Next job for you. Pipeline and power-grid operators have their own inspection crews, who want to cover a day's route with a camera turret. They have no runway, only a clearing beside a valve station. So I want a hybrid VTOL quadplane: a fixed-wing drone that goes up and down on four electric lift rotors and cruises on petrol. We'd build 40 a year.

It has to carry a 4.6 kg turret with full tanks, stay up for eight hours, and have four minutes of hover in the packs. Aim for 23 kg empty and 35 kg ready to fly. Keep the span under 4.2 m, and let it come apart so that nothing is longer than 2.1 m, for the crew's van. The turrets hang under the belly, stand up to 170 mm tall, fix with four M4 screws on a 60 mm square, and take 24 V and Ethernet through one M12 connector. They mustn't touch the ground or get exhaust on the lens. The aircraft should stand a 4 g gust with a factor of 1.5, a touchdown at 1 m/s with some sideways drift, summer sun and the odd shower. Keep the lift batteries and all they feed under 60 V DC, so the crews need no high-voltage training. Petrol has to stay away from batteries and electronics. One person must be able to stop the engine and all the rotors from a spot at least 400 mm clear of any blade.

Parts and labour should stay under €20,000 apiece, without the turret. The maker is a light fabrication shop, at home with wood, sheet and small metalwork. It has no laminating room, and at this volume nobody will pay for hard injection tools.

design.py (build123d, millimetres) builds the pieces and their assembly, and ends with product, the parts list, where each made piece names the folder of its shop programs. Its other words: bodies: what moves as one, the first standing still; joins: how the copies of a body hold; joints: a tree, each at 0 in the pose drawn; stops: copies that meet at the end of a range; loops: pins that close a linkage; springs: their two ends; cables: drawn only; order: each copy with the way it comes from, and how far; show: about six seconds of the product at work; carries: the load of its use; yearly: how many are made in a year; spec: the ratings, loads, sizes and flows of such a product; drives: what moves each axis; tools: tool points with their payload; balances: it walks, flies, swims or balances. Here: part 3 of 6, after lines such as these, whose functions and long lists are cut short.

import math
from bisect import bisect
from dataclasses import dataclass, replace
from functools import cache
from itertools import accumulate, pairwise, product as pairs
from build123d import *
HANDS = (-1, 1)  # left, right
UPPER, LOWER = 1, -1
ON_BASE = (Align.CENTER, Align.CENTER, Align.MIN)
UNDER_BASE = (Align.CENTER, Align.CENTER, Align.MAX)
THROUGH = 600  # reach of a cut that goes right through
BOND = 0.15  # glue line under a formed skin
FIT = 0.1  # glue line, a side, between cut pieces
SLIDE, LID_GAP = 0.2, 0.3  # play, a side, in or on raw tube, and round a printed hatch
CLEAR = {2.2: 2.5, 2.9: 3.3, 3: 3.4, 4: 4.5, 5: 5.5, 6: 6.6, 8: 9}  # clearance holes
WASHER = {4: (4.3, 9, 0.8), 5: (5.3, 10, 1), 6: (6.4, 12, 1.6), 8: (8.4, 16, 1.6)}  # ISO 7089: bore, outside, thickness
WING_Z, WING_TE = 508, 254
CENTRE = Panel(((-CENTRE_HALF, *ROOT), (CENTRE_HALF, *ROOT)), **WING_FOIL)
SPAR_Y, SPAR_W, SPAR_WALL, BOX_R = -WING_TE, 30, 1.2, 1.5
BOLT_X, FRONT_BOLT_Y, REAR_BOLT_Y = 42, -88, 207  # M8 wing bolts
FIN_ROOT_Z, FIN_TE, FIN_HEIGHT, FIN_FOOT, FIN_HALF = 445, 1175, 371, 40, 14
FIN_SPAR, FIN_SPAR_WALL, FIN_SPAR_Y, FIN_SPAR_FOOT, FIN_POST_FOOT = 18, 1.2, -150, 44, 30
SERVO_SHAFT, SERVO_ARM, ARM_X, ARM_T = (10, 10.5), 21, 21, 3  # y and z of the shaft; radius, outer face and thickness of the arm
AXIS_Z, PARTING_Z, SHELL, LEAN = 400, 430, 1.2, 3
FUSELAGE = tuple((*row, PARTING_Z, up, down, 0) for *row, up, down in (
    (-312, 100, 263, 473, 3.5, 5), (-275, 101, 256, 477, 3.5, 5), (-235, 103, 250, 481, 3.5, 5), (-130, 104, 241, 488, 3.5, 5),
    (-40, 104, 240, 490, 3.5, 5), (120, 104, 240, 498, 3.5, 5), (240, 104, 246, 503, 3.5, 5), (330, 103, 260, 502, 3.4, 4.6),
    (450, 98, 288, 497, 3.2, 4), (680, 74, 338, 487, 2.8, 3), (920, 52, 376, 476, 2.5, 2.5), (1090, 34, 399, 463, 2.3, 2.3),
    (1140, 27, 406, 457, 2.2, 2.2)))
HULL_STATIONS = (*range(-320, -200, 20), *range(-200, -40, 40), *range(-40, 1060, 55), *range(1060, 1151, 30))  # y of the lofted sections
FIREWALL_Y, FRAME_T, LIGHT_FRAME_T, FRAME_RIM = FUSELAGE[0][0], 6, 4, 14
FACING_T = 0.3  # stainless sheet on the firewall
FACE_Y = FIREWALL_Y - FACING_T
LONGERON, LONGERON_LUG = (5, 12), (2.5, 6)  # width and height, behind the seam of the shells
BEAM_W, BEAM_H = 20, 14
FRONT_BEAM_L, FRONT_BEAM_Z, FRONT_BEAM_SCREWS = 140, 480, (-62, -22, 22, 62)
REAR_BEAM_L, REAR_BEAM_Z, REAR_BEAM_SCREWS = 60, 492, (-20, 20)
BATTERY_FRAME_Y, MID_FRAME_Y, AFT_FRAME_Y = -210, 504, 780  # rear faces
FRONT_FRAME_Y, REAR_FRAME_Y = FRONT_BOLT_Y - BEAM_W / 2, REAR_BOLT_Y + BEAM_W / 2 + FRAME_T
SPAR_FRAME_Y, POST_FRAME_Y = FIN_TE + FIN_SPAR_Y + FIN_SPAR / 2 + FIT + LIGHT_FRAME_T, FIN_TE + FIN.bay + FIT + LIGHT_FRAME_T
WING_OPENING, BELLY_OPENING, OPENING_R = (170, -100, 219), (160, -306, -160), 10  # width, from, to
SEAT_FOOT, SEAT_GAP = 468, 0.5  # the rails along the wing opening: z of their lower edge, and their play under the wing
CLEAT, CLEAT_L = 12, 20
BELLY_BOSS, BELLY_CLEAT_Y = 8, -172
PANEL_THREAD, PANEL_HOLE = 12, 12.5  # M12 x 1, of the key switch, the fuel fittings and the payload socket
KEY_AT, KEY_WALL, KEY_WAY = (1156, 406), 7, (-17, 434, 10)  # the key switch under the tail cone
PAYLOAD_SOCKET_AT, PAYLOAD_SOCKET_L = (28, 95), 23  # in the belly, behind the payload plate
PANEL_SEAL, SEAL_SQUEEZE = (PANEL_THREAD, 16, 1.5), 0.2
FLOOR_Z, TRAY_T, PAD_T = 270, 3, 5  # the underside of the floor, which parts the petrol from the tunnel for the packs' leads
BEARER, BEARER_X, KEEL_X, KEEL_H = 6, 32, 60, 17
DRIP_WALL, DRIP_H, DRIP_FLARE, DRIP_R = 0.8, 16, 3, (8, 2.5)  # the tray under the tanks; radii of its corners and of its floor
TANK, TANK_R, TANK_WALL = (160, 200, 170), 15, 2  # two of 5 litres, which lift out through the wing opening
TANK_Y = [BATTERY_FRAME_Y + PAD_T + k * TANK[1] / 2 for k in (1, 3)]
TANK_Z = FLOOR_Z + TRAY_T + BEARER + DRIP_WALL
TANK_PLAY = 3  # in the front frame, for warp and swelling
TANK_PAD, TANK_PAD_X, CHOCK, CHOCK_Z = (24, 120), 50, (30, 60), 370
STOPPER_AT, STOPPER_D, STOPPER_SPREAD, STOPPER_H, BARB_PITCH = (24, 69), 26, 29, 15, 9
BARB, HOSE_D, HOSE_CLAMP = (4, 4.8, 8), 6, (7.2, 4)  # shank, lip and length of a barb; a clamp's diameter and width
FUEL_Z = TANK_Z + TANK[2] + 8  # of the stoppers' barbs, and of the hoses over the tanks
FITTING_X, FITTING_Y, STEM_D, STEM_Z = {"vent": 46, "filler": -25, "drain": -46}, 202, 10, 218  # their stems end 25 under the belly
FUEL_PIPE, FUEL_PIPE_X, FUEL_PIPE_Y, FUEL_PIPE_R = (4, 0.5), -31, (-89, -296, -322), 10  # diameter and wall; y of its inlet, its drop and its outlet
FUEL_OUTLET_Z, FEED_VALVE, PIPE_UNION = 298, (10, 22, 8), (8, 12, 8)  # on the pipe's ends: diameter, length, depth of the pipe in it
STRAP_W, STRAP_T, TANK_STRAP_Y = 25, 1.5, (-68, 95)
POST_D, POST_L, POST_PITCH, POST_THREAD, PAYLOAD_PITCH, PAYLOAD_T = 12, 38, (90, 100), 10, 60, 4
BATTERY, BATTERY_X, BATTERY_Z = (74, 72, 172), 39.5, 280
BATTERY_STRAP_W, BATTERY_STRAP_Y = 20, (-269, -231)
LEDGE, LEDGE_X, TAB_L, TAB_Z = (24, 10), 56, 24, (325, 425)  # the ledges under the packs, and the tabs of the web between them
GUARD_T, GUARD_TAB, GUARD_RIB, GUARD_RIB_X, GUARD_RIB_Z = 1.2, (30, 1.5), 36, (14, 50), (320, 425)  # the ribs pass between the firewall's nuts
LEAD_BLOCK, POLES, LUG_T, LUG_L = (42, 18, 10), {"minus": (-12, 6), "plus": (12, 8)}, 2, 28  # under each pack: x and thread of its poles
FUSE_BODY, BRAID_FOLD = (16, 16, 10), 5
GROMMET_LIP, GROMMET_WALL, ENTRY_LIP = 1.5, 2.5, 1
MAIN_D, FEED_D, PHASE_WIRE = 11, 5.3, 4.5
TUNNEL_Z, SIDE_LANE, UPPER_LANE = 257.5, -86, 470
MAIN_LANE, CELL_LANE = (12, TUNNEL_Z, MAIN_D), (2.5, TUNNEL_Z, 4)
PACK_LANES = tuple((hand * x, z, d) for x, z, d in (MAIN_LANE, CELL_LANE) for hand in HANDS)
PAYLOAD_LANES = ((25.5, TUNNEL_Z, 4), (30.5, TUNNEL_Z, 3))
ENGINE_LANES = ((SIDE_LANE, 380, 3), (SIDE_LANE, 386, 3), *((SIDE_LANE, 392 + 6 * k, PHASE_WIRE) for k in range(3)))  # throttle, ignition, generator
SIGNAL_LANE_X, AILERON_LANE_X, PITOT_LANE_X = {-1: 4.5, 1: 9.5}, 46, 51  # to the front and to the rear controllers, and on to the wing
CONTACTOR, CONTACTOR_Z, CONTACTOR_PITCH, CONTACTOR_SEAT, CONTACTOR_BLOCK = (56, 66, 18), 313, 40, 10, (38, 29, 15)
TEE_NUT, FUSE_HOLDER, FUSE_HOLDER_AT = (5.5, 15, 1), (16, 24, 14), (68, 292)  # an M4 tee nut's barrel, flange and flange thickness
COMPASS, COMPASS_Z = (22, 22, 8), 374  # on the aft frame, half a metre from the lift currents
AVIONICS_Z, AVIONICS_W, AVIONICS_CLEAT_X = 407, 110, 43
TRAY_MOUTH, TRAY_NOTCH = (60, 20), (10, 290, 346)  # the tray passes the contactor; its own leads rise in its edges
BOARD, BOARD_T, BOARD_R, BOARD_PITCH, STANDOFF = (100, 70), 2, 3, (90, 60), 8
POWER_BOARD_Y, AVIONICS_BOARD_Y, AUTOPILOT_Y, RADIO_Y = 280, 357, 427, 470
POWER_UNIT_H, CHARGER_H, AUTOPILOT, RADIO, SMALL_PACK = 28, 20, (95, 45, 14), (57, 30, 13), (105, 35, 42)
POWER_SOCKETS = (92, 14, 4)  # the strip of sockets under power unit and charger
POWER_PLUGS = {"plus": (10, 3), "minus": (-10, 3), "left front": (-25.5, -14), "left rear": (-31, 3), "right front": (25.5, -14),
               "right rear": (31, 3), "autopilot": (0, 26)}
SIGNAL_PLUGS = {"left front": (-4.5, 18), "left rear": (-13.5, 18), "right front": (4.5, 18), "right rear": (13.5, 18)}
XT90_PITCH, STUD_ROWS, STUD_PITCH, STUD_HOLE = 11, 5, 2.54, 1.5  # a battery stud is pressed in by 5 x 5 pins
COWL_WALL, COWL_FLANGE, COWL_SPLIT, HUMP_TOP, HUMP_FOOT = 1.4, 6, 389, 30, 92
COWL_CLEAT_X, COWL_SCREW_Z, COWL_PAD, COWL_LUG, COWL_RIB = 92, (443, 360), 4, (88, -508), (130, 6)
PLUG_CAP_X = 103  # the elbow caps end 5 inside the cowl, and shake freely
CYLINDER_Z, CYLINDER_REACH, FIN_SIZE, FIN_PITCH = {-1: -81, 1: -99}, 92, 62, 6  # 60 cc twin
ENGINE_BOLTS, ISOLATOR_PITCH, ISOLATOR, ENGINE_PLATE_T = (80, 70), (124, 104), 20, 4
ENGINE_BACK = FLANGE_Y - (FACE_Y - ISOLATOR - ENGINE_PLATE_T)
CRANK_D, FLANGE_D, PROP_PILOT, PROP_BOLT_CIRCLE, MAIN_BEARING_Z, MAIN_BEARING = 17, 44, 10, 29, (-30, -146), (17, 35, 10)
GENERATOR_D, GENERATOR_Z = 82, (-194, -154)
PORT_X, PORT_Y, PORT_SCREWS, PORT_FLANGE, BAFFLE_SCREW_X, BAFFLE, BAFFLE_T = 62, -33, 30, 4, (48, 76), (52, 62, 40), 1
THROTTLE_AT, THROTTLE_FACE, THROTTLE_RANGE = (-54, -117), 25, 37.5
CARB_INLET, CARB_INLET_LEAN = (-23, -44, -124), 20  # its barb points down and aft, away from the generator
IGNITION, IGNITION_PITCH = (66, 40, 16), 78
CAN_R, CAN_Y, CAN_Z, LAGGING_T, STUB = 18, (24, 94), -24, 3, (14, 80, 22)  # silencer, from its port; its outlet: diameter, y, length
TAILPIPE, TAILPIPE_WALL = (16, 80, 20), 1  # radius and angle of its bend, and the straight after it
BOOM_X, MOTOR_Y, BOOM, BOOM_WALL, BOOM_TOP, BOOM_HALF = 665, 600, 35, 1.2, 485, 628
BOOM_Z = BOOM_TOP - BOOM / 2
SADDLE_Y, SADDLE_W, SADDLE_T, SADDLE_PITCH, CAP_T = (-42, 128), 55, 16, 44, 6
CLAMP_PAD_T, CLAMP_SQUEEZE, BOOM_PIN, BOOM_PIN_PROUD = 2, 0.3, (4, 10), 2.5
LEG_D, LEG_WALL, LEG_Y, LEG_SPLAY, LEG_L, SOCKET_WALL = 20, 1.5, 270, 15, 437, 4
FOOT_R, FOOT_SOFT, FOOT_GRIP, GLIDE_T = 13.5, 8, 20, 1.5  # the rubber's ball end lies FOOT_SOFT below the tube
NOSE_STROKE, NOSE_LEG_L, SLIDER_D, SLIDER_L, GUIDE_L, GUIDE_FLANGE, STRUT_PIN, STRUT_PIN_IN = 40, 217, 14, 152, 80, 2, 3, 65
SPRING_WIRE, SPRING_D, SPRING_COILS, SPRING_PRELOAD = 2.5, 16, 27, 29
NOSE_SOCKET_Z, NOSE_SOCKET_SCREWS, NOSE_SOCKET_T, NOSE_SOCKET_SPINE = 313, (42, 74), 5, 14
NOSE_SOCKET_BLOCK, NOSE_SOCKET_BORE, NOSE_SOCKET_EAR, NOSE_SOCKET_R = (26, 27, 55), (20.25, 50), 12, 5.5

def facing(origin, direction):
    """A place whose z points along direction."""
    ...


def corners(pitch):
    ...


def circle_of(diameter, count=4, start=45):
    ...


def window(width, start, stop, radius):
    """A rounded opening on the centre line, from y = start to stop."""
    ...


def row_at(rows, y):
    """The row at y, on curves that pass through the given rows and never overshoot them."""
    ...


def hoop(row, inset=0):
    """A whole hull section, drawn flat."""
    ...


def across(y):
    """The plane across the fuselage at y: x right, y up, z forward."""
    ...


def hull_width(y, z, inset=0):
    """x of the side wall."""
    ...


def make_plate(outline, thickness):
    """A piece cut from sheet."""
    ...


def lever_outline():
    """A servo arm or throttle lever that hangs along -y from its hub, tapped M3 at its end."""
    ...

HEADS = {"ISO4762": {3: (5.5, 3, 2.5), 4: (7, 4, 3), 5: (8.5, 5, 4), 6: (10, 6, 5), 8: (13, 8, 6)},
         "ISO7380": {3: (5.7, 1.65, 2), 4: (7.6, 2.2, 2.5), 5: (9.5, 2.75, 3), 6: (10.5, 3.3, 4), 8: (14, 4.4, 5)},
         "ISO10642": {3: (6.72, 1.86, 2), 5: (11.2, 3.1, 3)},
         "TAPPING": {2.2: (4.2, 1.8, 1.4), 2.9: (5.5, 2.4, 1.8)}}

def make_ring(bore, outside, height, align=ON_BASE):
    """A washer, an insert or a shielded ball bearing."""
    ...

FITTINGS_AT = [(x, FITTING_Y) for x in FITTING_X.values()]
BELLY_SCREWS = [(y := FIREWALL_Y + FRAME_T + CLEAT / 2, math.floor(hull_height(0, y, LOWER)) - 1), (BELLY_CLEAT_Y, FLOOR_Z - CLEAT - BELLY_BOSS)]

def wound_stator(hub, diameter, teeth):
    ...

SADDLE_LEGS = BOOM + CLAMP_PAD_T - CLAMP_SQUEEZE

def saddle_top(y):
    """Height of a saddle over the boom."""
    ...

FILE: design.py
@cache
def make_saddle(y):
    """The cap is bolted hard on its legs, and squeezes the boom through a rubber pad. A pin in the rear saddle places the boom."""
    with BuildPart() as saddle:
        with Locations((0, 0, -SADDLE_LEGS)):
            Box(SADDLE_W, SADDLE_T, SADDLE_LEGS + saddle_top(y), align=ON_BASE)
        Box(BOOM + 2 * SLIDE, SADDLE_T, SADDLE_LEGS, align=UNDER_BASE, mode=Mode.SUBTRACT)
        with GridLocations(SADDLE_PITCH, 0, 2, 1):
            Hole(CLEAR[5] / 2)
        if y == SADDLE_Y[1]:
            Hole(BOOM_PIN[0] / 2)
    return saddle.part


@cache
def make_clamp_pad():
    with BuildPart() as pad:
        Box(BOOM, SADDLE_T, CLAMP_PAD_T, align=ON_BASE)
    return pad.part


@cache
def make_saddle_cap():
    with BuildPart() as cap:
        Box(SADDLE_W, SADDLE_T, CAP_T, align=UNDER_BASE)
        with GridLocations(SADDLE_PITCH, 0, 2, 1):
            Hole(CLEAR[5] / 2)
    return cap.part


# ======================================================================== Legs

LEG_TOP = Rot(0, -LEG_SPLAY, 0) * Pos(0, 0, LEG_L + FOOT_SOFT - (BOOM_Z - FOOT_R) / math.cos(math.radians(LEG_SPLAY)))
SOCKET_OUTSIDE = LEG_D + 2 * SOCKET_WALL
SLIDER_FOOT = Pos(0, FACE_Y - SOCKET_OUTSIDE / 2, GLIDE_T + FOOT_R + FOOT_SOFT)
NOSE_LEG_MOUTH = SLIDER_FOOT * Pos(0, 0, FOOT_GRIP + NOSE_STROKE + GUIDE_FLANGE)
NOSE_LEG_TOP, SPRING_SEAT = NOSE_LEG_MOUTH * Pos(0, 0, NOSE_LEG_L), SLIDER_FOOT * Pos(0, 0, SLIDER_L + WASHER[8][2])
SPRING_L = round(NOSE_LEG_TOP.position.Z - SPRING_SEAT.position.Z, 1)
STRUT_PIN_PLACE = facing((LEG_D / 2, 0, STRUT_PIN_IN), (1, 0, 0))  # from the leg's mouth
SLOT_W, SLOT_L = STRUT_PIN + SLIDE, NOSE_STROKE + 2 + STRUT_PIN
SLOT_TOP = FOOT_GRIP + NOSE_STROKE + GUIDE_FLANGE + STRUT_PIN_IN + STRUT_PIN / 2


@cache
def make_leg():
    return make_ring(LEG_D - 2 * LEG_WALL, LEG_D, LEG_L, UNDER_BASE)


def make_nose_leg():
    """Holds the spring, and the guide in which the slider runs."""
    with BuildPart() as leg:
        Cylinder(LEG_D / 2, NOSE_LEG_L, align=ON_BASE)
        Hole(LEG_D / 2 - LEG_WALL)
        with Locations(STRUT_PIN_PLACE):
            Hole(STRUT_PIN / 2)
    return leg.part


def make_strut_guide():
    """A greased nylon liner in the leg's mouth; the foot's rubber rim meets its flange at the end of the stroke."""
    with BuildPart() as guide:
        Cylinder(LEG_D / 2 - LEG_WALL - SLIDE, GUIDE_L, align=ON_BASE)
        chamfer(guide.edges().sort_by(Axis.Z)[-1], 0.3)
        Cylinder(LEG_D / 2, GUIDE_FLANGE, align=UNDER_BASE)
        Hole(SLIDER_D / 2 + BOND)
        with Locations(STRUT_PIN_PLACE):
            Hole(SLOT_W / 2)
    return guide.part


def make_slider():
    """The leg's pin passes through its slots, and stops it against the spring."""
    with BuildPart() as slider:
        Cylinder(SLIDER_D / 2, SLIDER_L, align=ON_BASE)
        Hole(SLIDER_D / 2 - LEG_WALL)
        with BuildSketch(Plane.YZ), Locations((0, SLOT_TOP - SLOT_L / 2)):
            SlotOverall(SLOT_L, SLOT_W, rotation=90)
        extrude(amount=SLIDER_D, both=True, mode=Mode.SUBTRACT)
    return slider.part


def make_nose_spring():
    return make_ring(SPRING_D - 2 * SPRING_WIRE, SPRING_D, SPRING_L)


@cache
def make_foot(tube):
    """A rubber buffer; the tube ends on z = 0."""
    with BuildPart() as foot:
        with BuildSketch(Plane.XZ):
            with BuildLine():
                CenterArc((0, -FOOT_SOFT), FOOT_R, -90, 90)
                Polyline((FOOT_R, -FOOT_SOFT), (FOOT_R, 0), (LEG_D / 2 + 2, FOOT_GRIP), (tube / 2 + 0.03, FOOT_GRIP), (tube / 2 + 0.03, 0), (0, 0),
                         (0, -FOOT_SOFT - FOOT_R))
            make_face()
        revolve(axis=Axis.Z)
    return foot.part


def make_glide():
    """A nylon cup on the nose foot: in a landing with drift it slides, and spares the leg and the firewall."""
    with BuildPart() as glide:
        with BuildSketch(Plane.XZ):
            Circle(FOOT_R + GLIDE_T)
            Circle(FOOT_R + FIT, mode=Mode.SUBTRACT)
            with Locations((0, -FOOT_R / 3)):
                Rectangle(2 * FOOT_R, FOOT_R, align=(Align.MIN, Align.MAX), mode=Mode.INTERSECT)
        revolve(axis=Axis.Z)
    return glide.part


@cache
def make_leg_socket():
    """A sleeve on the boom, with a socket that splays the leg outward."""
    sleeve = BOOM + 2 * SOCKET_WALL
    with BuildPart() as socket:
        with BuildSketch(Plane.XZ):
            RectangleRounded(sleeve, sleeve, SOCKET_WALL)
        extrude(amount=22, both=True)
        with Locations(LEG_TOP * Pos(0, 0, 10)):
            Cone(SOCKET_OUTSIDE / 2 - 1, SOCKET_OUTSIDE / 2 + 3, 62, align=UNDER_BASE)
        with Locations(LEG_TOP):
            Cylinder(LEG_D / 2 + FIT, 60, align=UNDER_BASE, mode=Mode.SUBTRACT)
        with BuildSketch(Plane.XZ):
            RectangleRounded(BOOM + 2 * BOND, BOOM + 2 * BOND, BOX_R)
        extrude(amount=THROUGH, both=True, mode=Mode.SUBTRACT)
    return socket.part


SOCKET_MOUTH = NOSE_LEG_TOP.position.Z - NOSE_SOCKET_BORE[1] - NOSE_SOCKET_Z
SOCKET_HEIGHTS = (NOSE_SOCKET_BLOCK[1], NOSE_SOCKET_SPINE, NOSE_SOCKET_T)  # of block, spine and ears over the firewall
SOCKET_BORE_PLACE = facing((0, SOCKET_MOUTH, SOCKET_OUTSIDE / 2), (0, -1, 0))


def nose_socket_corners(level):
    """Round the block; from level 1 with the spine, and at level 2 with the ears too."""
    (width, _, length), (across_bolts, along_bolts), ear = NOSE_SOCKET_BLOCK, NOSE_SOCKET_SCREWS, NOSE_SOCKET_EAR
    block, spine, ears, shoulder = width / 2, NOSE_SOCKET_SPINE / 2, (across_bolts + ear) / 2, SOCKET_MOUTH + length
    near, far = (along_bolts - ear) / 2, (along_bolts + ear) / 2
    side = [(block, SOCKET_MOUTH), *([(block, -far), (ears, -far), (ears, -near), (block, -near)] if level > 1 else []), (block, shoulder)]
    if level:
        side += [(spine, shoulder), *([(spine, near), (ears, near), (ears, far)] if level > 1 else [(spine, far)])]
    return side + [(-x, y) for x, y in side[::-1]]


def nose_socket_outline(level):
    """Its inside corners keep the cutter's radius."""
    points = [Vector(point) for point in nose_socket_corners(level)]
    inside = [b for a, b, c in zip(points, points[1:], points[2:]) if (b - a).cross(c - b).Z < 0]
    with BuildSketch() as outline:
        Polygon(*points, align=None)
        if inside:
            fillet([outline.vertices().sort_by_distance(point)[0] for point in inside], NOSE_SOCKET_R)
    return outline.sketch

def make_nose_socket():
    """Its spine runs up behind the engine plate, so that the bolts have a long lever on the leg. The spring stands on the bore's floor."""
    with BuildPart() as socket:
        for level, height in enumerate(SOCKET_HEIGHTS):
            extrude(nose_socket_outline(level), height, dir=(0, 0, 1))
        with Locations(*corners(NOSE_SOCKET_SCREWS)):
            Hole(CLEAR[4] / 2)
        with Locations(SOCKET_BORE_PLACE):
            Hole(NOSE_SOCKET_BORE[0] / 2, NOSE_SOCKET_BORE[1])
    return socket.part


# ======================================================================== Frames, tank bay and avionics

YOKE_Y = SPAR_FRAME_Y - LIGHT_FRAME_T
LONGERON_Y = (FIREWALL_Y, YOKE_Y - FRAME_T - 1)
# Rear face and thickness of the frames that the longerons pass, and space
NOTCHED = ((FIREWALL_Y + FRAME_T, FRAME_T), (BATTERY_FRAME_Y, LIGHT_FRAME_T), (FRONT_FRAME_Y, FRAME_T), (REAR_FRAME_Y, FRAME_T),
           (MID_FRAME_Y, LIGHT_FRAME_T), (AFT_FRAME_Y, LIGHT_FRAME_T))


def longeron_x(y):
    """Its outer edge."""
    return min(hull_width(y, PARTING_Z + side * LONGERON[1] / 2, SHELL + FIT) for side in (UPPER, LOWER))


@cache
def make_longeron():
    """Both shells lap on it, and it carries the nose and the tail to the wing frames."""
    (start, stop), (width, height), (proud, length) = LONGERON_Y, LONGERON, LONGERON_LUG
    edge = [(longeron_x(y), y) for y in (start, *(y for y in HULL_STATIONS if start + 5 < y < stop - 5), stop)]
    inner = [(x - width, y) for x, y in edge]
    lugs = [y + offset_by for y, thickness in NOTCHED for offset_by in (-thickness - FIT - length / 2, FIT + length / 2)][1:]
    with BuildPart() as longeron:
        with BuildSketch():
            with BuildLine():
                Spline(*edge)
                Spline(*inner)
                Line(edge[0], inner[0])
                Line(edge[-1], inner[-1])
            make_face()
            with Locations(*[(longeron_x(y) - width, y) for y in lugs]):
                Rectangle(2 * proud, length)
        extrude(amount=height)
    return longeron.part


def frame_outline(y, thickness, rim=0):
    """A frame with its rear face at y, drawn flat; with rim, its inner edge."""
    front, rear = row_at(FUSELAGE, y - thickness), row_at(FUSELAGE, y)
    smaller = [max(a, b) if k == 2 else min(a, b) for k, (a, b) in enumerate(zip(front, rear))]
    with BuildSketch() as frame:
        add(hoop(smaller, SHELL + FIT + rim))
        if (y, thickness) in NOTCHED and not rim:
            floor = min(longeron_x(y), longeron_x(y - thickness)) - LONGERON[0] - FIT
            with Locations(*[(hand * (floor + FRAME_RIM), PARTING_Z) for hand in HANDS]):
                Rectangle(2 * FRAME_RIM, LONGERON[1] + 2 * FIT, mode=Mode.SUBTRACT)
    return frame.sketch


TANK_TOP, BATTERY_TOP, TRAY_TOP = TANK_Z + TANK[2], BATTERY_Z + BATTERY[2], AVIONICS_Z + TRAY_T
BULKHEAD_Y = BATTERY_FRAME_Y - LIGHT_FRAME_T  # the battery frame's front face
BATTERY_Y = BULKHEAD_Y - BATTERY[1] / 2
FLOOR_TOP, DRIP_Z = FLOOR_Z + TRAY_T, TANK_Z - DRIP_WALL
WING_LANES = (*((POWER_PLUGS[corner][0] + side * XT90_PITCH / 2, UPPER_LANE, FEED_D) for corner in SIGNAL_PLUGS for side in HANDS),
              *((hand * x, UPPER_LANE, d) for hand in HANDS for x, d in ((SIGNAL_LANE_X[-1], 2.5), (SIGNAL_LANE_X[1], 2.5), (AILERON_LANE_X, 3))),
              (PITOT_LANE_X, UPPER_LANE, 2.5))
# Each cable entry: its leads, and the rubber round them. With the rubber out, the leads' plugs pass the slot
ENGINE_ENTRY, WING_ENTRY = (ENGINE_LANES, 2), (WING_LANES, 3.3)
FRONT_ENTRY, REAR_ENTRY = (PACK_LANES, 2), (PACK_LANES + PAYLOAD_LANES, 2)


def entry_slot(entry, lip=0):
    leads, margin = entry
    (left, low), (right, high) = ([pick(lane[k] + end * (lane[2] / 2 + margin + lip) for lane in leads) for k in range(2)]
                                  for pick, end in ((min, -1), (max, 1)))
    return Pos((left + right) / 2, 0) * window(right - left, low, high, margin + lip + 1)


@cache
def make_cable_entry(entry, wall):
    """A slit rubber block that shuts a slot, and grips what passes it."""
    with BuildPart() as grommet:
        extrude(entry_slot(entry), wall)
        for z in (-GROMMET_LIP, wall):
            extrude(Pos(0, 0, z) * entry_slot(entry, ENTRY_LIP), GROMMET_LIP)
        for x, z, diameter in entry[0]:
            with Locations((x, z)):
                Hole(diameter / 2)
    return grommet.part


PIPE_GROMMET = FUEL_PIPE[0] + 2 * GROMMET_WALL


def pipe_hole(z, diameter):
    with BuildSketch() as hole, Locations((FUEL_PIPE_X, z)):
        Circle(diameter / 2)
    return hole.sketch


def firewall_holes():
    with BuildSketch() as holes:
        with Locations((0, AXIS_Z)):
            with Locations(*corners(ISOLATOR_PITCH)):
                Circle(CLEAR[6] / 2)
            with GridLocations(IGNITION_PITCH, 0, 2, 1):
                Circle(CLEAR[4] / 2)
        with Locations((0, NOSE_SOCKET_Z)), Locations(*corners(NOSE_SOCKET_SCREWS)):
            Circle(CLEAR[4] / 2)
    return holes.sketch


def tab_slots():
    with BuildSketch() as slots:
        with Locations(*[(0, z) for z in TAB_Z]):
            Rectangle(LIGHT_FRAME_T + 2 * BOND, TAB_L + 2 * FIT)
    return slots.sketch


def make_firewall():
    with BuildPart() as wall:
        with BuildSketch():
            add(frame_outline(FIREWALL_Y + FRAME_T, FRAME_T))
            add([entry_slot(ENGINE_ENTRY), pipe_hole(FUEL_OUTLET_Z, PIPE_GROMMET), firewall_holes(), tab_slots()], mode=Mode.SUBTRACT)
        extrude(amount=FRAME_T)
    return wall.part


def make_firewall_facing():
    """Keeps flame, oil and the silencers' heat off the plywood and the shells' front edge. The cowl's cleats stand in its notches."""
    with BuildPart() as facing_sheet:
        with BuildSketch():
            add(hoop(FUSELAGE[0]))
            add([entry_slot(ENGINE_ENTRY, ENTRY_LIP + SLIDE), pipe_hole(FUEL_OUTLET_Z, PIPE_GROMMET + 2 * (GROMMET_LIP + SLIDE)), firewall_holes()],
                mode=Mode.SUBTRACT)
            with Locations(*[(hand * (COWL_CLEAT_X - SLIDE), z) for hand in HANDS for z in COWL_SCREW_Z]):
                Rectangle(2 * CLEAT, CLEAT_L + 2 * SLIDE, mode=Mode.SUBTRACT)
        extrude(amount=FACING_T)
    return facing_sheet.part


def make_battery_frame():
    """A closed bulkhead between the packs and the petrol, from the deck down to the floor."""
    with BuildPart() as frame:
        with BuildSketch():
            add(frame_outline(BATTERY_FRAME_Y, LIGHT_FRAME_T))
            Rectangle(THROUGH, 2 * FLOOR_Z, mode=Mode.SUBTRACT)
            add([entry_slot(ENGINE_ENTRY), pipe_hole(FUEL_Z, FUEL_PIPE[0] + 2 * BOND), tab_slots()], mode=Mode.SUBTRACT)
        extrude(amount=LIGHT_FRAME_T)
    return frame.part


def make_battery_web():
    """Stands between the packs, inside their straps, and braces the firewall behind the nose leg."""
    front = FIREWALL_Y + FRAME_T
    with BuildPart() as web:
        with BuildSketch():
            with Locations((front, BATTERY_Z)):
                Rectangle(BULKHEAD_Y - front, BATTERY[2], align=Align.MIN)
                Rectangle(2 * CLEAT + 1, CLEAT / 2, mode=Mode.SUBTRACT)
            with Locations(*[(FIREWALL_Y, z) for z in TAB_Z]):
                Rectangle(BATTERY_FRAME_Y - FIREWALL_Y, TAB_L, align=(Align.MIN, Align.CENTER))
            with Locations(*[((front + BULKHEAD_Y) / 2, z) for z in (TAB_Z[0] + 15, TAB_Z[1] - 15)]):
                Circle(28, mode=Mode.SUBTRACT)
        extrude(amount=LIGHT_FRAME_T)
    return web.part


@cache
def make_ledge():
    """A pack is lifted in ahead of it and pushed back onto it, and then stands while it is strapped."""
    with BuildPart() as ledge:
        Box(*LEDGE, FRAME_T, align=(Align.CENTER, Align.MAX, Align.MIN))
    return ledge.part


def make_battery_guard():
    """Slides up ahead of the packs and keeps them on their ledges. Its ribs stand on the firewall, and hold its plate off the studs there."""
    face, wall = BULKHEAD_Y - BATTERY[1] - LID_GAP, FIREWALL_Y + FRAME_T + SLIDE
    (tab_w, tab_t), foot = GUARD_TAB, BELLY_SCREWS[0][1] + BELLY_BOSS - GUARD_TAB[1]
    half = BATTERY_X + BATTERY[0] / 2 - 6
    with BuildPart() as guard:
        with BuildSketch(across(face)):
            add(window(2 * half, BATTERY_Z, BATTERY_TOP, 6))
            Polygon((-tab_w / 2, foot), (tab_w / 2, foot), (2 * tab_w, BATTERY_Z + 1), (-2 * tab_w, BATTERY_Z + 1), align=None)
            add(window(LIGHT_FRAME_T + 2 * LID_GAP, BATTERY_Z - 1, THROUGH, 1), mode=Mode.SUBTRACT)
        extrude(amount=GUARD_T)
        with BuildSketch(*[Plane.YZ.offset(hand * x) for hand in HANDS for x in GUARD_RIB_X]):
            with Locations(*[((face + wall) / 2, z) for z in GUARD_RIB_Z]):
                Trapezoid(GUARD_RIB, face - wall, 65, rotation=90)
        extrude(amount=GUARD_T / 2, both=True)
        with BuildSketch(Plane.XY.offset(foot)):
            add(window(tab_w - 2, wall, face, 0.5))
            with Locations((0, BELLY_SCREWS[0][0])):
                Circle(CLEAR[4] / 2, mode=Mode.SUBTRACT)
        extrude(amount=tab_t)
    return guard.part


def make_front_frame():
    """A ring round the front tank and its tray, with a notch for the engine's leads; its sill joins the two floors."""
    half = TANK[0] / 2 + TANK_PLAY
    side = [(BEARER_X + BEARER, FLOOR_TOP - FIT), (half - DRIP_FLARE + FIT, DRIP_Z - SLIDE), (half, TANK_Z + DRIP_H - 1), (half, TANK_TOP + TANK_PLAY)]
    with BuildSketch() as opening:
        Polygon(*side, *[(-x, z) for x, z in side[::-1]], align=None)
        fillet(opening.vertices().group_by(Axis.Y)[-1], TANK_R + TANK_PLAY)
    with BuildPart() as frame:
        with BuildSketch():
            add(frame_outline(FRONT_FRAME_Y, FRAME_T))
            add([opening.sketch, entry_slot(ENGINE_ENTRY), entry_slot(FRONT_ENTRY), pipe_hole(FUEL_Z, FUEL_PIPE[0] + 2 * BOND)], mode=Mode.SUBTRACT)
            with Locations(*[(x, FRONT_BEAM_Z - BEAM_H / 2) for x in FRONT_BEAM_SCREWS]):
                Circle(CLEAR[5] / 2, mode=Mode.SUBTRACT)
        extrude(amount=FRAME_T)
    return frame.part


def make_rear_frame():
    """Shuts the tank bay off from the avionics, with a sealed entry for every lead, and carries the contactor."""
    with BuildPart() as frame:
        with BuildSketch():
            add(frame_outline(REAR_FRAME_Y, FRAME_T))
            add([entry_slot(entry) for entry in (WING_ENTRY, ENGINE_ENTRY, REAR_ENTRY)], mode=Mode.SUBTRACT)
            with Locations((0, CONTACTOR_Z)), GridLocations(CONTACTOR_PITCH, 0, 2, 1):
                Circle(TEE_NUT[0] / 2 + FIT / 2, mode=Mode.SUBTRACT)
            with Locations(*[(x, REAR_BEAM_Z - BEAM_H / 2) for x in REAR_BEAM_SCREWS]):
                Circle(CLEAR[5] / 2, mode=Mode.SUBTRACT)
        extrude(amount=FRAME_T)
    return frame.part


def make_ring_frame(y):
    with BuildPart() as frame:
        with BuildSketch():
            add(frame_outline(y, LIGHT_FRAME_T))
            add(frame_outline(y, LIGHT_FRAME_T, FRAME_RIM), mode=Mode.SUBTRACT)
            if y == MID_FRAME_Y:  # a bar for the tray's cleats
                with Locations((0, TRAY_TOP + CLEAT / 2)):
                    Rectangle(2 * row_at(FUSELAGE, y)[1] - FRAME_RIM, CLEAT + 4)
            else:  # a tab for the compass
                with Locations((0, COMPASS_Z)):
                    RectangleRounded(COMPASS[0] + 4, COMPASS[1] + 4, 3)
        extrude(amount=LIGHT_FRAME_T)
    return frame.part


def make_fin_frame(y, thickness=LIGHT_FRAME_T):
    """The fin's spar or post is bonded to its front. The yoke, ahead of the spar's frame, takes the spar's side load in a slot."""
    with BuildPart() as frame:
        with BuildSketch():
            add(frame_outline(y, thickness))
            with Locations(KEY_WAY[:2]):
                Circle(KEY_WAY[2] / 2, mode=Mode.SUBTRACT)
            if y != POST_FRAME_Y:
                with Locations((0, FIN_ROOT_Z - BOND)):
                    Rectangle(2 * FIN_HALF + 2, THROUGH, align=(Align.CENTER, Align.MIN), mode=Mode.SUBTRACT)
            if y == YOKE_Y:
                with Locations((0, FIN_ROOT_Z - FIN_SPAR_FOOT - BOND)):
                    Rectangle(FIN_SPAR + 2 * BOND, THROUGH, align=(Align.CENTER, Align.MIN), mode=Mode.SUBTRACT)
        extrude(amount=thickness)
    return frame.part


BEAM_THREAD = 12


def make_beam(length, bolts, screws, side):
    """Tapped M8 for the wing bolts, and M5 from the side that lies on its frame."""
    with BuildPart() as beam:
        Box(length, BEAM_W, BEAM_H, align=UNDER_BASE)
        with Locations(*[(x, 0) for x in bolts]):
            Hole(8 / 2)
        with Locations(*[facing((x, side * BEAM_W / 2, -BEAM_H / 2), (0, side, 0)) for x in screws]):
            Hole(5 / 2, BEAM_THREAD)
    return beam.part


FRONT_BEAM = (FRONT_BEAM_L, (-BOLT_X, BOLT_X), FRONT_BEAM_SCREWS, -1)
REAR_BEAM = (REAR_BEAM_L, (0,), REAR_BEAM_SCREWS, 1)


@cache
def make_cleat():
    """Bonded to a frame, for one M4 screw of a cover or tray."""
    with BuildPart() as cleat:
        Box(CLEAT_L, CLEAT, CLEAT, align=UNDER_BASE)
        Hole(4 / 2)
    return cleat.part


KEEL_Y = (FRONT_FRAME_Y, REAR_FRAME_Y - FRAME_T)


def floor_outline(start, stop):
    """It reaches the shell on both sides, and is bonded there with a fillet."""
    edge = [(hull_width(y, FLOOR_Z, SHELL + FIT), y) for k in range(7) for y in [start + (stop - start) * k / 6]]
    with BuildSketch() as floor:
        with BuildLine():
            Spline(*edge)
            Spline(*[(-x, y) for x, y in edge])
            for x, y in (edge[0], edge[-1]):
                Line((-x, y), (x, y))
        make_face()
    return floor.sketch


def make_tank_tray():
    """The floor between the wing frames. Screws and fittings fill all its holes."""
    with BuildPart() as tray:
        with BuildSketch():
            add(floor_outline(*KEEL_Y))
            with Locations(*corners(POST_PITCH)):
                Circle(CLEAR[5] / 2, mode=Mode.SUBTRACT)
            with Locations(*FITTINGS_AT):
                Circle(PANEL_HOLE / 2, mode=Mode.SUBTRACT)
        extrude(amount=TRAY_T)
    return tray.part


def make_front_floor():
    return make_plate(floor_outline(BATTERY_FRAME_Y, FRONT_FRAME_Y - FRAME_T), TRAY_T)


@cache
def make_keel():
    with BuildPart() as keel:
        with BuildSketch(), Locations((KEEL_Y[0], 0)):
            Rectangle(KEEL_Y[1] - KEEL_Y[0], KEEL_H, align=(Align.MIN, Align.MAX))
        extrude(amount=LIGHT_FRAME_T)
    return keel.part


FITTING_PAD_W = PANEL_SEAL[1] + 6


@cache
def make_bearer():
    """Lifts the drip tray over the posts' screws; the tanks' straps pass under it."""
    with BuildPart() as bearer:
        with BuildSketch():
            Polygon((TANK_Y[0] - TANK[1] / 2, 0), (FITTING_Y - FITTING_PAD_W / 2 - 1, 0), (FITTING_Y - FITTING_PAD_W / 2 - 1, BEARER),
                    (TANK_Y[0] - TANK[1] / 2, BEARER), align=None)
            with Locations(*[(y, 0) for y in TANK_STRAP_Y]):
                Rectangle(STRAP_W + 2, 2 * (STRAP_T + SLIDE), mode=Mode.SUBTRACT)
        extrude(amount=BEARER)
    return bearer.part


def make_fitting_pad():
    with BuildPart() as pad:
        with BuildSketch():
            add(window(2 * FITTING_X["vent"] + FITTING_PAD_W, FITTING_Y - FITTING_PAD_W / 2, FITTING_Y + FITTING_PAD_W / 2, 3))
            with Locations(*FITTINGS_AT):
                Circle(PANEL_HOLE / 2, mode=Mode.SUBTRACT)
        extrude(amount=BEARER)
    return pad.part


DRIP_HALF = TANK[0] / 2 + TANK_PLAY - SLIDE  # at its rim, outside


def drip_body(inset, height):
    """The tray's outside, or with inset its inside, from its floor up to height."""
    flare = DRIP_FLARE / DRIP_H
    start, stop = BATTERY_FRAME_Y + LID_GAP, KEEL_Y[1] - LID_GAP
    with BuildPart() as body:
        for z in (inset, height):
            step = inset + flare * (DRIP_H + DRIP_WALL - z)
            with BuildSketch(Plane.XY.offset(z)):
                add(window(2 * (DRIP_HALF - step), start + step, stop - step, DRIP_R[0] + DRIP_FLARE - step))
        loft(ruled=True)
        fillet(body.edges().group_by(Axis.Z)[0], DRIP_R[1] + DRIP_WALL - inset)
    return body.part


def make_drip_tray():
    """Lies under both tanks and all hose joints, and keeps petrol off the shell; what it catches runs overboard through the drain."""
    with BuildPart() as tray:
        add(drip_body(0, DRIP_H + DRIP_WALL))
        add(drip_body(DRIP_WALL, 2 * DRIP_H), mode=Mode.SUBTRACT)
        with Locations(*FITTINGS_AT):
            Hole(PANEL_HOLE / 2)
    return tray.part


SEAT_X = WING_OPENING[0] / 2 - FIT - TRAY_T


@cache
def make_wing_seat():
    """Stiffens one edge of the wing opening from frame to frame, and shuts the gap under the wing there."""
    start, stop = KEEL_Y[0] + FIT, KEEL_Y[1] - FIT
    top = [(y, WING_Z + CENTRE.height(0, y - WING_TE, LOWER) - SEAT_GAP) for k in range(17) for y in [start + (stop - start) * k / 16]]
    with BuildPart() as seat:
        with BuildSketch():
            with BuildLine():
                Spline(*top)
                Polyline(top[-1], (stop, SEAT_FOOT), (start, SEAT_FOOT), top[0])
            make_face()
        extrude(amount=TRAY_T)
    return seat.part


def make_wing_sill():
    """Stands on the deck between the seats' front ends, and keeps rain and ram air out of the tank bay, which airs under the trailing edge."""
    top = WING_Z + CENTRE.height(0, FRONT_FRAME_Y - WING_TE, LOWER) - SEAT_GAP
    with BuildPart() as sill:
        with BuildSketch():
            with Locations((0, SEAT_FOOT)):
                Rectangle(2 * (SEAT_X + TRAY_T), top - SEAT_FOOT, align=(Align.CENTER, Align.MIN))
            add(hoop(row_at(FUSELAGE, FRONT_FRAME_Y), -FIT), mode=Mode.SUBTRACT)
        extrude(amount=LIGHT_FRAME_T)
    return sill.part


CHOCK_L = KEEL_Y[1] - TANK_Y[1] - TANK[1] / 2


def make_chock():
    """Stands on the rear frame, and keeps the tanks forward."""
    with BuildPart() as chock:
        Box(*CHOCK, CHOCK_L, align=ON_BASE)
    return chock.part


@cache
def make_pad(size):
    with BuildPart() as pad:
        with BuildSketch():
            RectangleRounded(*size, 3)
        extrude(amount=PAD_T)
    return pad.part


def tank_body(inset=0):
    with BuildPart() as body:
        Box(*(size - 2 * inset for size in TANK))
        fillet(body.edges(), TANK_R - inset)
    return body.part


@cache
def make_tank():
    with BuildPart() as tank:
        add(tank_body())
        add(tank_body(TANK_WALL), mode=Mode.SUBTRACT)
        with Locations((*STOPPER_AT, TANK[2] / 2)):
            Hole(STOPPER_D / 2, 3 * TANK_WALL)
    return tank.part


def make_barb():
    """Stands on z = 0, with its root sunk into what carries it."""
    shank, lip, length = BARB
    with BuildPart() as barb:
        with BuildSketch(Plane.XZ):
            Polygon((0, -2), (shank / 2, -2), (shank / 2, length - 3), (lip / 2, length - 3), (shank / 2 - 0.3, length), (0, length), align=None)
        revolve(axis=Axis.Z)
    return barb.part


def make_hose_clamp():
    """A stepless ear clamp; it squeezes its hose behind the barb's lip."""
    return make_ring(HOSE_D, *HOSE_CLAMP)


def stopper_barb(heading, aside=0):
    """The root of a barb on a stopper, with z along it."""
    return Rot(0, 0, heading) * facing((math.sqrt((STOPPER_D / 2 - 2) ** 2 - aside ** 2), aside, FUEL_Z - TANK_TOP), (1, 0, 0))


# In series: the engine draws from the front tank, whose vent draws from the rear one's pickup. The filler fills the front tank first
STOPPER_BARBS = ({"feed": stopper_barb(180), "fill": stopper_barb(90, BARB_PITCH / 2), "link": stopper_barb(90, -BARB_PITCH / 2)},
                 {"link": stopper_barb(-90), "vent": stopper_barb(90)})


def make_stopper(barbs):
    """An expanding rubber stopper, drawn as its screw has spread it, with its barbs and a pickup that ends in a felt filter."""
    reach = TANK[2] - TANK_WALL - 3
    with BuildPart() as stopper:
        Cylinder(STOPPER_SPREAD / 2, 10, align=UNDER_BASE)
        Cylinder(STOPPER_SPREAD / 2 + 2, 2, align=ON_BASE)
        Cylinder(STOPPER_D / 2 - 2, STOPPER_H, align=ON_BASE)
        Cylinder(2.5, reach, align=UNDER_BASE)
        with Locations((0, 0, -reach)):
            Cylinder(7, 20, align=ON_BASE)
        with Locations(*barbs.values()):
            add(make_barb())
    return stopper.part


@cache
def make_strap(width, height, wide=STRAP_W):
    """A hook-and-loop strap as it lies round a block of that size."""
    with BuildPart() as strap:
        with BuildSketch():
            RectangleRounded(width + 2 * STRAP_T, height + 2 * STRAP_T, STRAP_T)
            Rectangle(width, height, mode=Mode.SUBTRACT)
        extrude(amount=wide / 2, both=True)
    return strap.part


@cache
def make_tank_strap():
    """Goes round a tank and the drip tray, and under the bearers."""
    side = [(BEARER_X + BEARER / 2, FLOOR_TOP + STRAP_T + SLIDE), (DRIP_HALF - DRIP_FLARE, DRIP_Z), (DRIP_HALF, TANK_Z + DRIP_H),
            (TANK[0] / 2, TANK_TOP - 2 * TANK_R), (TANK[0] / 2, TANK_TOP)]
    with BuildSketch() as loop:
        Polygon(*side, *[(-x, z) for x, z in side[::-1]], align=None)
        fillet(loop.vertices().group_by(Axis.Y)[-1], TANK_R)
    with BuildPart() as strap:
        with BuildSketch():
            add(loop.sketch)
            offset(amount=STRAP_T)
            add(loop.sketch, mode=Mode.SUBTRACT)
        extrude(amount=STRAP_W / 2, both=True)
    return strap.part


BATTERY_STRAP = (2 * BATTERY_X + BATTERY[0], BATTERY[2], BATTERY_STRAP_W)
PACK_STRAP = (SMALL_PACK[1], SMALL_PACK[2] + TRAY_T)
POLE_Z = BATTERY_Z - LEAD_BLOCK[2]


@cache
def make_battery():
    """Its terminals hang under it, at the hatch: plus and minus differ in their threads, and the keyed socket for cell taps and thermistor looks aft."""
    _, depth, height = LEAD_BLOCK
    with BuildPart() as pack:
        Box(*BATTERY, align=ON_BASE)
        fillet(pack.edges().filter_by(Axis.Z), 4)
        Box(*LEAD_BLOCK, align=UNDER_BASE)
        Box(2, depth, height + 6, align=UNDER_BASE)
        for x, thread in POLES.values():
            with Locations((x, 0, 0)):
                Cylinder(thread / 2, height, align=UNDER_BASE, mode=Mode.SUBTRACT)
        with Locations((0, depth / 2, -height / 2)):
            Box(8, depth / 2, 5, mode=Mode.SUBTRACT)
    return pack.part


def make_fuse_link():
    """Bolted to the inner poles of both packs, it puts them in series through the main fuse; a fold in each braid lets them move.
    It goes in last, and out first."""
    eye, reach = WASHER[8][1], BATTERY_X - POLES["plus"][0]
    with BuildPart() as link:
        Box(2 * reach + eye, eye, LUG_T, align=UNDER_BASE)
        fillet(link.edges().filter_by(Axis.Z), 4)
        folds = [(hand * (reach + (FUSE_BODY[0] - eye) / 2) / 2, 0, 0) for hand in HANDS]
        with Locations(*folds):
            Box(3 * LUG_T, eye, BRAID_FOLD + LUG_T, align=UNDER_BASE)
            Box(LUG_T, eye, BRAID_FOLD, align=UNDER_BASE, mode=Mode.SUBTRACT)
        Box(*FUSE_BODY)
        for hand, pole in zip(HANDS, ("plus", "minus")):
            with Locations((hand * reach, 0)):
                Hole(WASHER[POLES[pole][1]][0] / 2)
    return link.part


LUG_DROP = MAIN_D / 2 + LUG_T / 2


def make_lug(thread):
    """A crimped ring lug with its sleeve; the lead leaves toward +y."""
    bore, eye, _ = WASHER[thread]
    with BuildPart() as lug:
        Cylinder(eye / 2, LUG_T, align=UNDER_BASE)
        Box(MAIN_D, LUG_L / 2, LUG_T, align=(Align.CENTER, Align.MIN, Align.MAX))
        with Locations(facing((0, LUG_L, -LUG_DROP), (0, 1, 0))):
            Cylinder(MAIN_D / 2, LUG_L - LEAD_BLOCK[1] / 2 - 1, align=UNDER_BASE)
        Hole(bore / 2)
    return lug.part


def make_fuel_pipe():
    """Runs from the feed valve over the packs, down ahead of their guard and out low through the firewall. It has no joint in the battery bay."""
    (diameter, wall), (inlet, drop_y, outlet) = FUEL_PIPE, FUEL_PIPE_Y
    with BuildPart() as pipe:
        with BuildLine(Plane.YZ) as path:
            FilletPolyline((inlet, FUEL_Z), (drop_y, FUEL_Z), (drop_y, FUEL_OUTLET_Z), (outlet, FUEL_OUTLET_Z), radius=FUEL_PIPE_R)
        with BuildSketch(across(inlet)), Locations((0, FUEL_Z)):
            Circle(diameter / 2)
            Circle(diameter / 2 - wall, mode=Mode.SUBTRACT)
        sweep(path=path.line)
    return pipe.part


def make_pipe_fitting(diameter, length, depth):
    """Grips the pipe, which ends on z = 0, and has a barb for the hose."""
    with BuildPart() as fitting:
        with Locations((0, 0, -depth)):
            Cylinder(diameter / 2, length, align=ON_BASE)
        Cylinder(FUEL_PIPE[0] / 2, depth, align=UNDER_BASE, mode=Mode.SUBTRACT)
        with Locations((0, 0, length - depth)):
            add(make_barb())
    return fitting.part


def make_feed_valve():
    """Its spring holds back the tanks' head, and only the carburettor's pump opens it: a broken line can't siphon."""
    return make_pipe_fitting(*FEED_VALVE)


def make_contactor():
    """The packs' leads run straight into the block below it, and the switched ones leave above. Its screws go in from the avionics' side."""
    width, height, depth = CONTACTOR_BLOCK
    with BuildPart() as contactor:
        add(make_case(CONTACTOR))
        with Locations((0, -CONTACTOR[1] / 2, CONTACTOR[2])):
            Box(width, height, depth, align=(Align.CENTER, Align.MAX, Align.MAX))
            with Locations((0, -height, 0)):  # the cell leads pass between the poles
                Box(2 * CELL_LANE[0] + CELL_LANE[2] + 2, 2 * MAIN_D, 2 * depth, mode=Mode.SUBTRACT)
        with Locations((0, 0, CONTACTOR[2])):
            with GridLocations(8, 0, 3, 1):
                Box(4, CONTACTOR[1] - 24, 4, align=UNDER_BASE, mode=Mode.SUBTRACT)
            with GridLocations(CONTACTOR_PITCH, 0, 2, 1):
                CounterBoreHole(CLEAR[4] / 2, 4, CONTACTOR[2] - CONTACTOR_SEAT)
    return contactor.part


@cache
def make_tee_nut():
    barrel, flange, thickness = TEE_NUT
    with BuildPart() as nut:
        Cylinder(flange / 2, thickness, align=ON_BASE)
        Cylinder(barrel / 2, FRAME_T - 0.5, align=UNDER_BASE)
        Hole(4 / 2)
    return nut.part


@cache
def make_post():
    with BuildPart() as post:
        Cylinder(POST_D / 2, POST_L, align=UNDER_BASE)
        chamfer(post.edges().filter_by(GeomType.CIRCLE), 0.5)
        with Locations(Location(), Pos(0, 0, -POST_L) * Rot(180, 0, 0)):
            Hole(5 / 2, POST_THREAD)
    return post.part


def make_payload_plate():
    """A flush face with four M4 threads on a 60 square, screwed from below. A turret up to 190 high clears the ground by 38."""
    with BuildPart() as plate:
        with BuildSketch():
            Circle(PAYLOAD_PITCH - 10)
            for hand in HANDS:
                SlotCenterToCenter(math.hypot(*POST_PITCH), 18, rotation=hand * math.degrees(math.atan2(POST_PITCH[1], POST_PITCH[0])))
            Circle(PAYLOAD_PITCH / 2 + 4, mode=Mode.SUBTRACT)
        extrude(amount=PAYLOAD_T)
        with Locations(*corners((PAYLOAD_PITCH, PAYLOAD_PITCH))):
            Hole(4 / 2)
        with Locations(*[facing((x, y, 0), (0, 0, -1)) for x, y in corners(POST_PITCH)]):
            CounterSinkHole(CLEAR[5] / 2, HEADS["ISO10642"][5][0] / 2, counter_sink_angle=90)
    return plate.part


AVIONICS_Y = (REAR_FRAME_Y, MID_FRAME_Y - LIGHT_FRAME_T)
TRAY_SCREWS = [(hand * AVIONICS_CLEAT_X, y) for y in (AVIONICS_Y[0] + CLEAT / 2, AVIONICS_Y[1] - CLEAT / 2) for hand in HANDS]
BOARD_SCREWS = [(x, centre + y) for centre in (POWER_BOARD_Y, AVIONICS_BOARD_Y) for x, y in corners(BOARD_PITCH)]


def make_avionics_tray():
    """Hangs under four cleats, and comes down through the belly with all that it carries."""
    with BuildPart() as tray:
        with BuildSketch():
            add(window(AVIONICS_W, AVIONICS_Y[0] + 0.5, AVIONICS_Y[1] - 0.5, 4))
            add(window(TRAY_MOUTH[0], AVIONICS_Y[0] - TRAY_MOUTH[1], AVIONICS_Y[0] + TRAY_MOUTH[1], 3), mode=Mode.SUBTRACT)
            add([Pos(hand * AVIONICS_W / 2, 0) * window(*TRAY_NOTCH, 3) for hand in HANDS], mode=Mode.SUBTRACT)
            with Locations(*TRAY_SCREWS):
                Circle(CLEAR[4] / 2, mode=Mode.SUBTRACT)
            with Locations(*BOARD_SCREWS):
                Circle(CLEAR[3] / 2, mode=Mode.SUBTRACT)
            with Locations((0, POWER_BOARD_Y), (0, AVIONICS_BOARD_Y)):
                RectangleRounded(64, 44, 10, mode=Mode.SUBTRACT)
            with Locations((0, AUTOPILOT_Y)), GridLocations(0, SMALL_PACK[1] + 3, 1, 2):
                Rectangle(STRAP_W + 2, 3, mode=Mode.SUBTRACT)
        extrude(amount=TRAY_T)
    return tray.part


@cache
def make_board(studs=()):
    with BuildPart() as board:
        with BuildSketch():
            RectangleRounded(*BOARD, BOARD_R)
            with Locations(*corners(BOARD_PITCH)):
                Circle(3.2 / 2, mode=Mode.SUBTRACT)
            for pole in studs:
                with Locations(POWER_PLUGS[pole]), GridLocations(STUD_PITCH, STUD_PITCH, STUD_ROWS, STUD_ROWS):
                    Circle(STUD_HOLE / 2, mode=Mode.SUBTRACT)
        extrude(amount=BOARD_T)
    return board.part


def make_power_box(height):
    """A finned aluminium case that hangs under the tray on the studs of the standoffs, with its sockets facing the hatch."""
    with BuildPart() as case:
        Box(BOARD[0], BOARD[1] - 2, height, align=UNDER_BASE)
        fillet(case.edges().filter_by(Axis.Z), 3)
        with Locations((0, 0, -height)), GridLocations(8, 0, 11, 1):
            Box(5, BOARD[1], 5, align=ON_BASE, mode=Mode.SUBTRACT)
        with Locations((0, 0, -height - POWER_SOCKETS[2])):
            Box(*POWER_SOCKETS[:2], height / 2, align=ON_BASE)
        with Locations(*corners(BOARD_PITCH)):
            Hole(3 / 2, 7)
    return case.part


def make_case(size):
    with BuildPart() as case:
        Box(*size, align=ON_BASE)
        fillet(case.edges().filter_by(Axis.Z), 3)
    return case.part


def make_autopilot():
    """The carrier with its rows of keyed sockets, and the cube of sensors on it."""
    with BuildPart() as autopilot:
        add(make_case(AUTOPILOT))
        with Locations((0, 0, AUTOPILOT[2])):
            Box(38, 38, 18, align=ON_BASE)
            with GridLocations(66, 13, 2, 3):
                Box(14, 5, 5, align=UNDER_BASE, mode=Mode.SUBTRACT)
    return autopilot.part


def make_radio():
    with BuildPart() as radio:
        add(make_case(RADIO))
        with Locations((RADIO[0] / 2 - 8, 0, RADIO[2])):
            Cylinder(4, 48, align=ON_BASE)
    return radio.part


def make_arming_switch():
    with BuildPart() as switch:
        Cylinder(PANEL_THREAD / 2 + 2, 2.5, align=ON_BASE)
        Cylinder(PANEL_THREAD / 2, 22, align=UNDER_BASE)
        with Locations((0, 0, 2.5)):
            Box(1.5, 7, 12, mode=Mode.SUBTRACT)
    return switch.part

FITTING_Z, FITTING_FLANGE, FITTING_THREAD = TANK_Z + PANEL_SEAL[2] - SEAL_SQUEEZE, 1.5, 19


@cache
def make_stem(barbed):
    """A bulkhead fitting that is sealed in the drip tray. Its stem passes the tunnel and the belly, and ends well clear of the shell."""
    with BuildPart() as stem:
        Cylinder(PANEL_SEAL[1] / 2, FITTING_FLANGE, align=ON_BASE)
        Cylinder(PANEL_THREAD / 2, FITTING_THREAD, align=UNDER_BASE)
        Cylinder(STEM_D / 2, FITTING_Z - STEM_Z, align=UNDER_BASE)
        chamfer(stem.edges().sort_by(Axis.Z)[0], 0.5)
        if barbed:
            with Locations((0, 0, FITTING_FLANGE)):
                add(make_barb())
        Hole(1.3 if barbed else STEM_D / 2 - 1.5)
        Cylinder(STEM_D / 2 - 1.5, THROUGH, align=UNDER_BASE, mode=Mode.SUBTRACT)
    return stem.part


def make_payload_socket():
    """A sealed M12 socket with a side outlet: 24 V, Ethernet and a trigger line for the turret."""
    with BuildPart() as body:
        Cylinder(PANEL_SEAL[1] / 2, 3, align=ON_BASE)
        Cylinder(PANEL_THREAD / 2, PAYLOAD_SOCKET_L, align=UNDER_BASE)
        with BuildSketch(Plane.XY.offset(3)):
            Circle(PANEL_THREAD / 2 - 1)
            Circle(PANEL_THREAD / 2 - 2, mode=Mode.SUBTRACT)
            with Locations((0, PANEL_THREAD / 2 - 2)):  # its keyway
                Circle(0.8)
        extrude(amount=-10, mode=Mode.SUBTRACT)
    return body.part



CRANK_THROW, BORE = 15, 36
BAFFLE_Y = FIN_SIZE / 2 + 4


def cylinder_place(hand):
    """z along the cylinder's axis from the crank, y up."""
    return Plane((0, 0, CYLINDER_Z[hand]), x_dir=(0, 0, -hand), z_dir=(hand, 0, 0)).location


def port_screws(hand):
    return [(hand * PORT_X + k * PORT_SCREWS / 2, PORT_Y, CYLINDER_Z[hand]) for k in HANDS]


def baffle_screws(hand):
    return [(hand * x, BAFFLE_Y, CYLINDER_Z[hand]) for x in BAFFLE_SCREW_X]


def make_cylinder():
    """One finned cylinder with its head and plug cap, along z."""
    plug = COWL_SPLIT - AXIS_Z
    with BuildPart() as cylinder:
        with Locations((0, 0, 20)):
            Cylinder(22, CYLINDER_REACH - 28, align=ON_BASE)
        with BuildSketch(*[Plane.XY.offset(z) for z in range(38, CYLINDER_REACH - 8, FIN_PITCH)]):
            RectangleRounded(FIN_SIZE, FIN_SIZE, 12)
        extrude(amount=2)
        with Locations((0, 0, CYLINDER_REACH)), GridLocations(0, 8, 1, 7):
            Box(FIN_SIZE - 12, 2, 11, align=UNDER_BASE)
        with Locations((0, 0, PORT_X)):
            Box(8, BAFFLE_Y, 40, align=(Align.CENTER, Align.MIN, Align.CENTER))
            Box(22, -PORT_Y, PORT_SCREWS + 10, align=(Align.CENTER, Align.MAX, Align.CENTER))
        with Locations((0, plug, PLUG_CAP_X)):
            Cylinder(5, PLUG_CAP_X - CYLINDER_REACH + 11, align=UNDER_BASE)
    return cylinder.part


CARB_BARB = Pos(CARB_INLET) * facing((0, 0, 0), (0, -1, -math.tan(math.radians(CARB_INLET_LEAN)))) * Pos(0, 0, 4)


def make_engine():
    """Crankcase, cylinders, carburettor and the four pillars round the generator."""
    _, seat, width = MAIN_BEARING
    front, rear = MAIN_BEARING_Z
    y, z = THROTTLE_AT
    with BuildPart() as engine:
        with BuildSketch(Plane.XZ):
            Polygon((0, -16), (0, GENERATOR_Z[0] + 8), (14, GENERATOR_Z[0] + 8), (14, rear - 3), (35, rear - 3), (35, -62), (24, -45), (21, -16), align=None)
        revolve(axis=Axis.Z)
        with BuildSketch(Plane.XY.offset(rear - 3)):
            RectangleRounded(ENGINE_BOLTS[0] + 16, ENGINE_BOLTS[1] + 16, 8)
        extrude(amount=8)
        with Locations(*[(x, y, ENGINE_BACK) for x, y in corners(ENGINE_BOLTS)]):
            Cylinder(6, rear - ENGINE_BACK, align=ON_BASE)
            Cylinder(6 / 2, 15, align=ON_BASE, mode=Mode.SUBTRACT)
        with Locations(*map(cylinder_place, HANDS)):
            add(make_cylinder())
        with Locations(facing((0, y - 12, z), (0, 1, 0))):
            Box(28, 28, -y - 18, align=ON_BASE)
            Cylinder(18, 8, align=UNDER_BASE)
            Cylinder(8, -y, align=ON_BASE, mode=Mode.SUBTRACT)
        with Locations(facing((0, y, z), (1, 0, 0))):
            Cylinder(3, 30, mode=Mode.SUBTRACT)
        with Locations(facing(CARB_INLET, (1, 0, 0)) * Pos(0, 0, -4)):
            Cylinder(4, -CARB_INLET[0] - 8, align=ON_BASE)
        with Locations(CARB_BARB):
            add(make_barb())
        with Locations(*map(cylinder_place, HANDS)):
            Cylinder(BORE / 2, CYLINDER_REACH - 13, align=ON_BASE, mode=Mode.SUBTRACT)
        with BuildSketch(Plane.XZ):
            Polygon((0, 0), (0, ENGINE_BACK), (9, ENGINE_BACK), (9, rear), (seat / 2, rear), (seat / 2, rear + width), (31, rear + width), (31, -64),
                    (14, -50), (14, front), (seat / 2, front), (seat / 2, front + width), (9, front + width), (9, 0), align=None)
        revolve(axis=Axis.Z, mode=Mode.SUBTRACT)
        for hand in HANDS:
            with Locations(*[facing(point, (0, -1, 0)) for point in port_screws(hand)]):
                Hole(4 / 2, 10)
            with Locations(facing((hand * PORT_X, PORT_Y, CYLINDER_Z[hand]), (0, -1, 0))):
                Hole(7, -PORT_Y)
            with Locations(*[facing(point, (0, 1, 0)) for point in baffle_screws(hand)]):
                Hole(3 / 2, 8)
    return engine.part


def make_generator_stator():
    with BuildPart() as stator:
        extrude(Pos(0, 0, GENERATOR_Z[0] + 8) * wound_stator(28, GENERATOR_D - 15, 18), GENERATOR_Z[1] - GENERATOR_Z[0] - 12)
    return stator.part


def make_crankshaft():
    """With the propeller flange in front and the generator's magnet cup behind; the pins lie 180 degrees apart."""
    journal, pitch = CRANK_D / 2 - 0.02, CYLINDER_Z[-1] - CYLINDER_Z[1]
    first, last = CYLINDER_Z[-1] + pitch / 2, CYLINDER_Z[1] - pitch / 2
    cup, back, lip = GENERATOR_D / 2, *GENERATOR_Z
    with BuildPart() as crank:
        with BuildSketch(Plane.XZ):
            Polygon((0, 14), (0, first), (journal, first), (journal, -15), (FLANGE_D / 2 - 4, -15), (FLANGE_D / 2, -12), (FLANGE_D / 2, 0),
                    (PROP_PILOT / 2 - 0.02, 0), (PROP_PILOT / 2 - 0.02, 13), (PROP_PILOT / 2 - 1, 14), align=None)
            Polygon((0, last), (0, back), (cup, back), (cup, lip), (cup - 7, lip), (cup - 7, back + 4), (journal, back + 4), (journal, last), align=None)
        revolve(axis=Axis.Z)
        with Locations(*[(0, 0, z) for z in (first, (first + last) / 2, last)]):
            Cylinder(25, 7)
        with Locations(*[(0, hand * CRANK_THROW, CYLINDER_Z[hand]) for hand in HANDS]):
            Cylinder(6, pitch)
        with Locations(*circle_of(PROP_BOLT_CIRCLE)):
            Hole(5 / 2, 11)
    return crank.part


def make_throttle():
    """The spindle with its butterfly, half open, and its lever."""
    with BuildPart() as throttle:
        with Locations(facing((THROTTLE_FACE - ARM_T, 0, 0), (1, 0, 0))):
            Cylinder(2.97, THROTTLE_FACE - ARM_T + 14, align=UNDER_BASE)
        Cylinder(7.7, 1, rotation=(45, 0, 0))
        extrude(Plane((THROTTLE_FACE, 0, 0), x_dir=(0, 0, -1), z_dir=(1, 0, 0)) * lever_outline(), ARM_T, dir=(-1, 0, 0))
    return throttle.part


def silencer_can(grow=0):
    with BuildPart() as can:
        with Locations(facing((0, CAN_Y[0] - grow, CAN_Z), (0, 1, 0))):
            Cylinder(CAN_R + grow, CAN_Y[1] - CAN_Y[0] + 2 * grow, align=ON_BASE)
        fillet(can.edges().filter_by(GeomType.CIRCLE), 10 + grow)
    return can.part


def silencer_pipes(grow=0):
    """The header from the port to the can, and the outlet."""
    diameter, y, length = STUB
    with BuildPart() as pipes:
        with Locations(facing((0, 0, -6), (0, CAN_Y[0] + 12, CAN_Z + 6))):
            Cylinder(9 + grow, 40, align=ON_BASE)
        with Locations((0, y, CAN_Z)):
            Cylinder(diameter / 2 + grow, length, align=UNDER_BASE)
    return pipes.part


@cache
def make_silencer():
    """Hangs from the exhaust port, on z = 0; y aft."""
    with BuildPart() as silencer:
        add([silencer_can(), silencer_pipes()])
        with BuildSketch():
            RectangleRounded(PORT_SCREWS + 10, 22, 5)
        extrude(amount=-PORT_FLANGE)
        Cylinder(9.5, 14, align=UNDER_BASE)
        split(bisect_by=Plane.XY, keep=Keep.BOTTOM)
        add([silencer_can(-1), silencer_pipes(-1.5)], mode=Mode.SUBTRACT)
        Hole(7, 11)
        with GridLocations(PORT_SCREWS, 0, 2, 1):
            Hole(CLEAR[4] / 2, 5)
    return silencer.part


def tailpipe_path():
    radius, angle, straight = TAILPIPE
    with BuildLine(Plane.XZ) as path:
        bend = CenterArc((radius, 0), radius, 180, angle)
        Line(bend @ 1, bend @ 1 + (bend % 1) * straight)
    return path.line
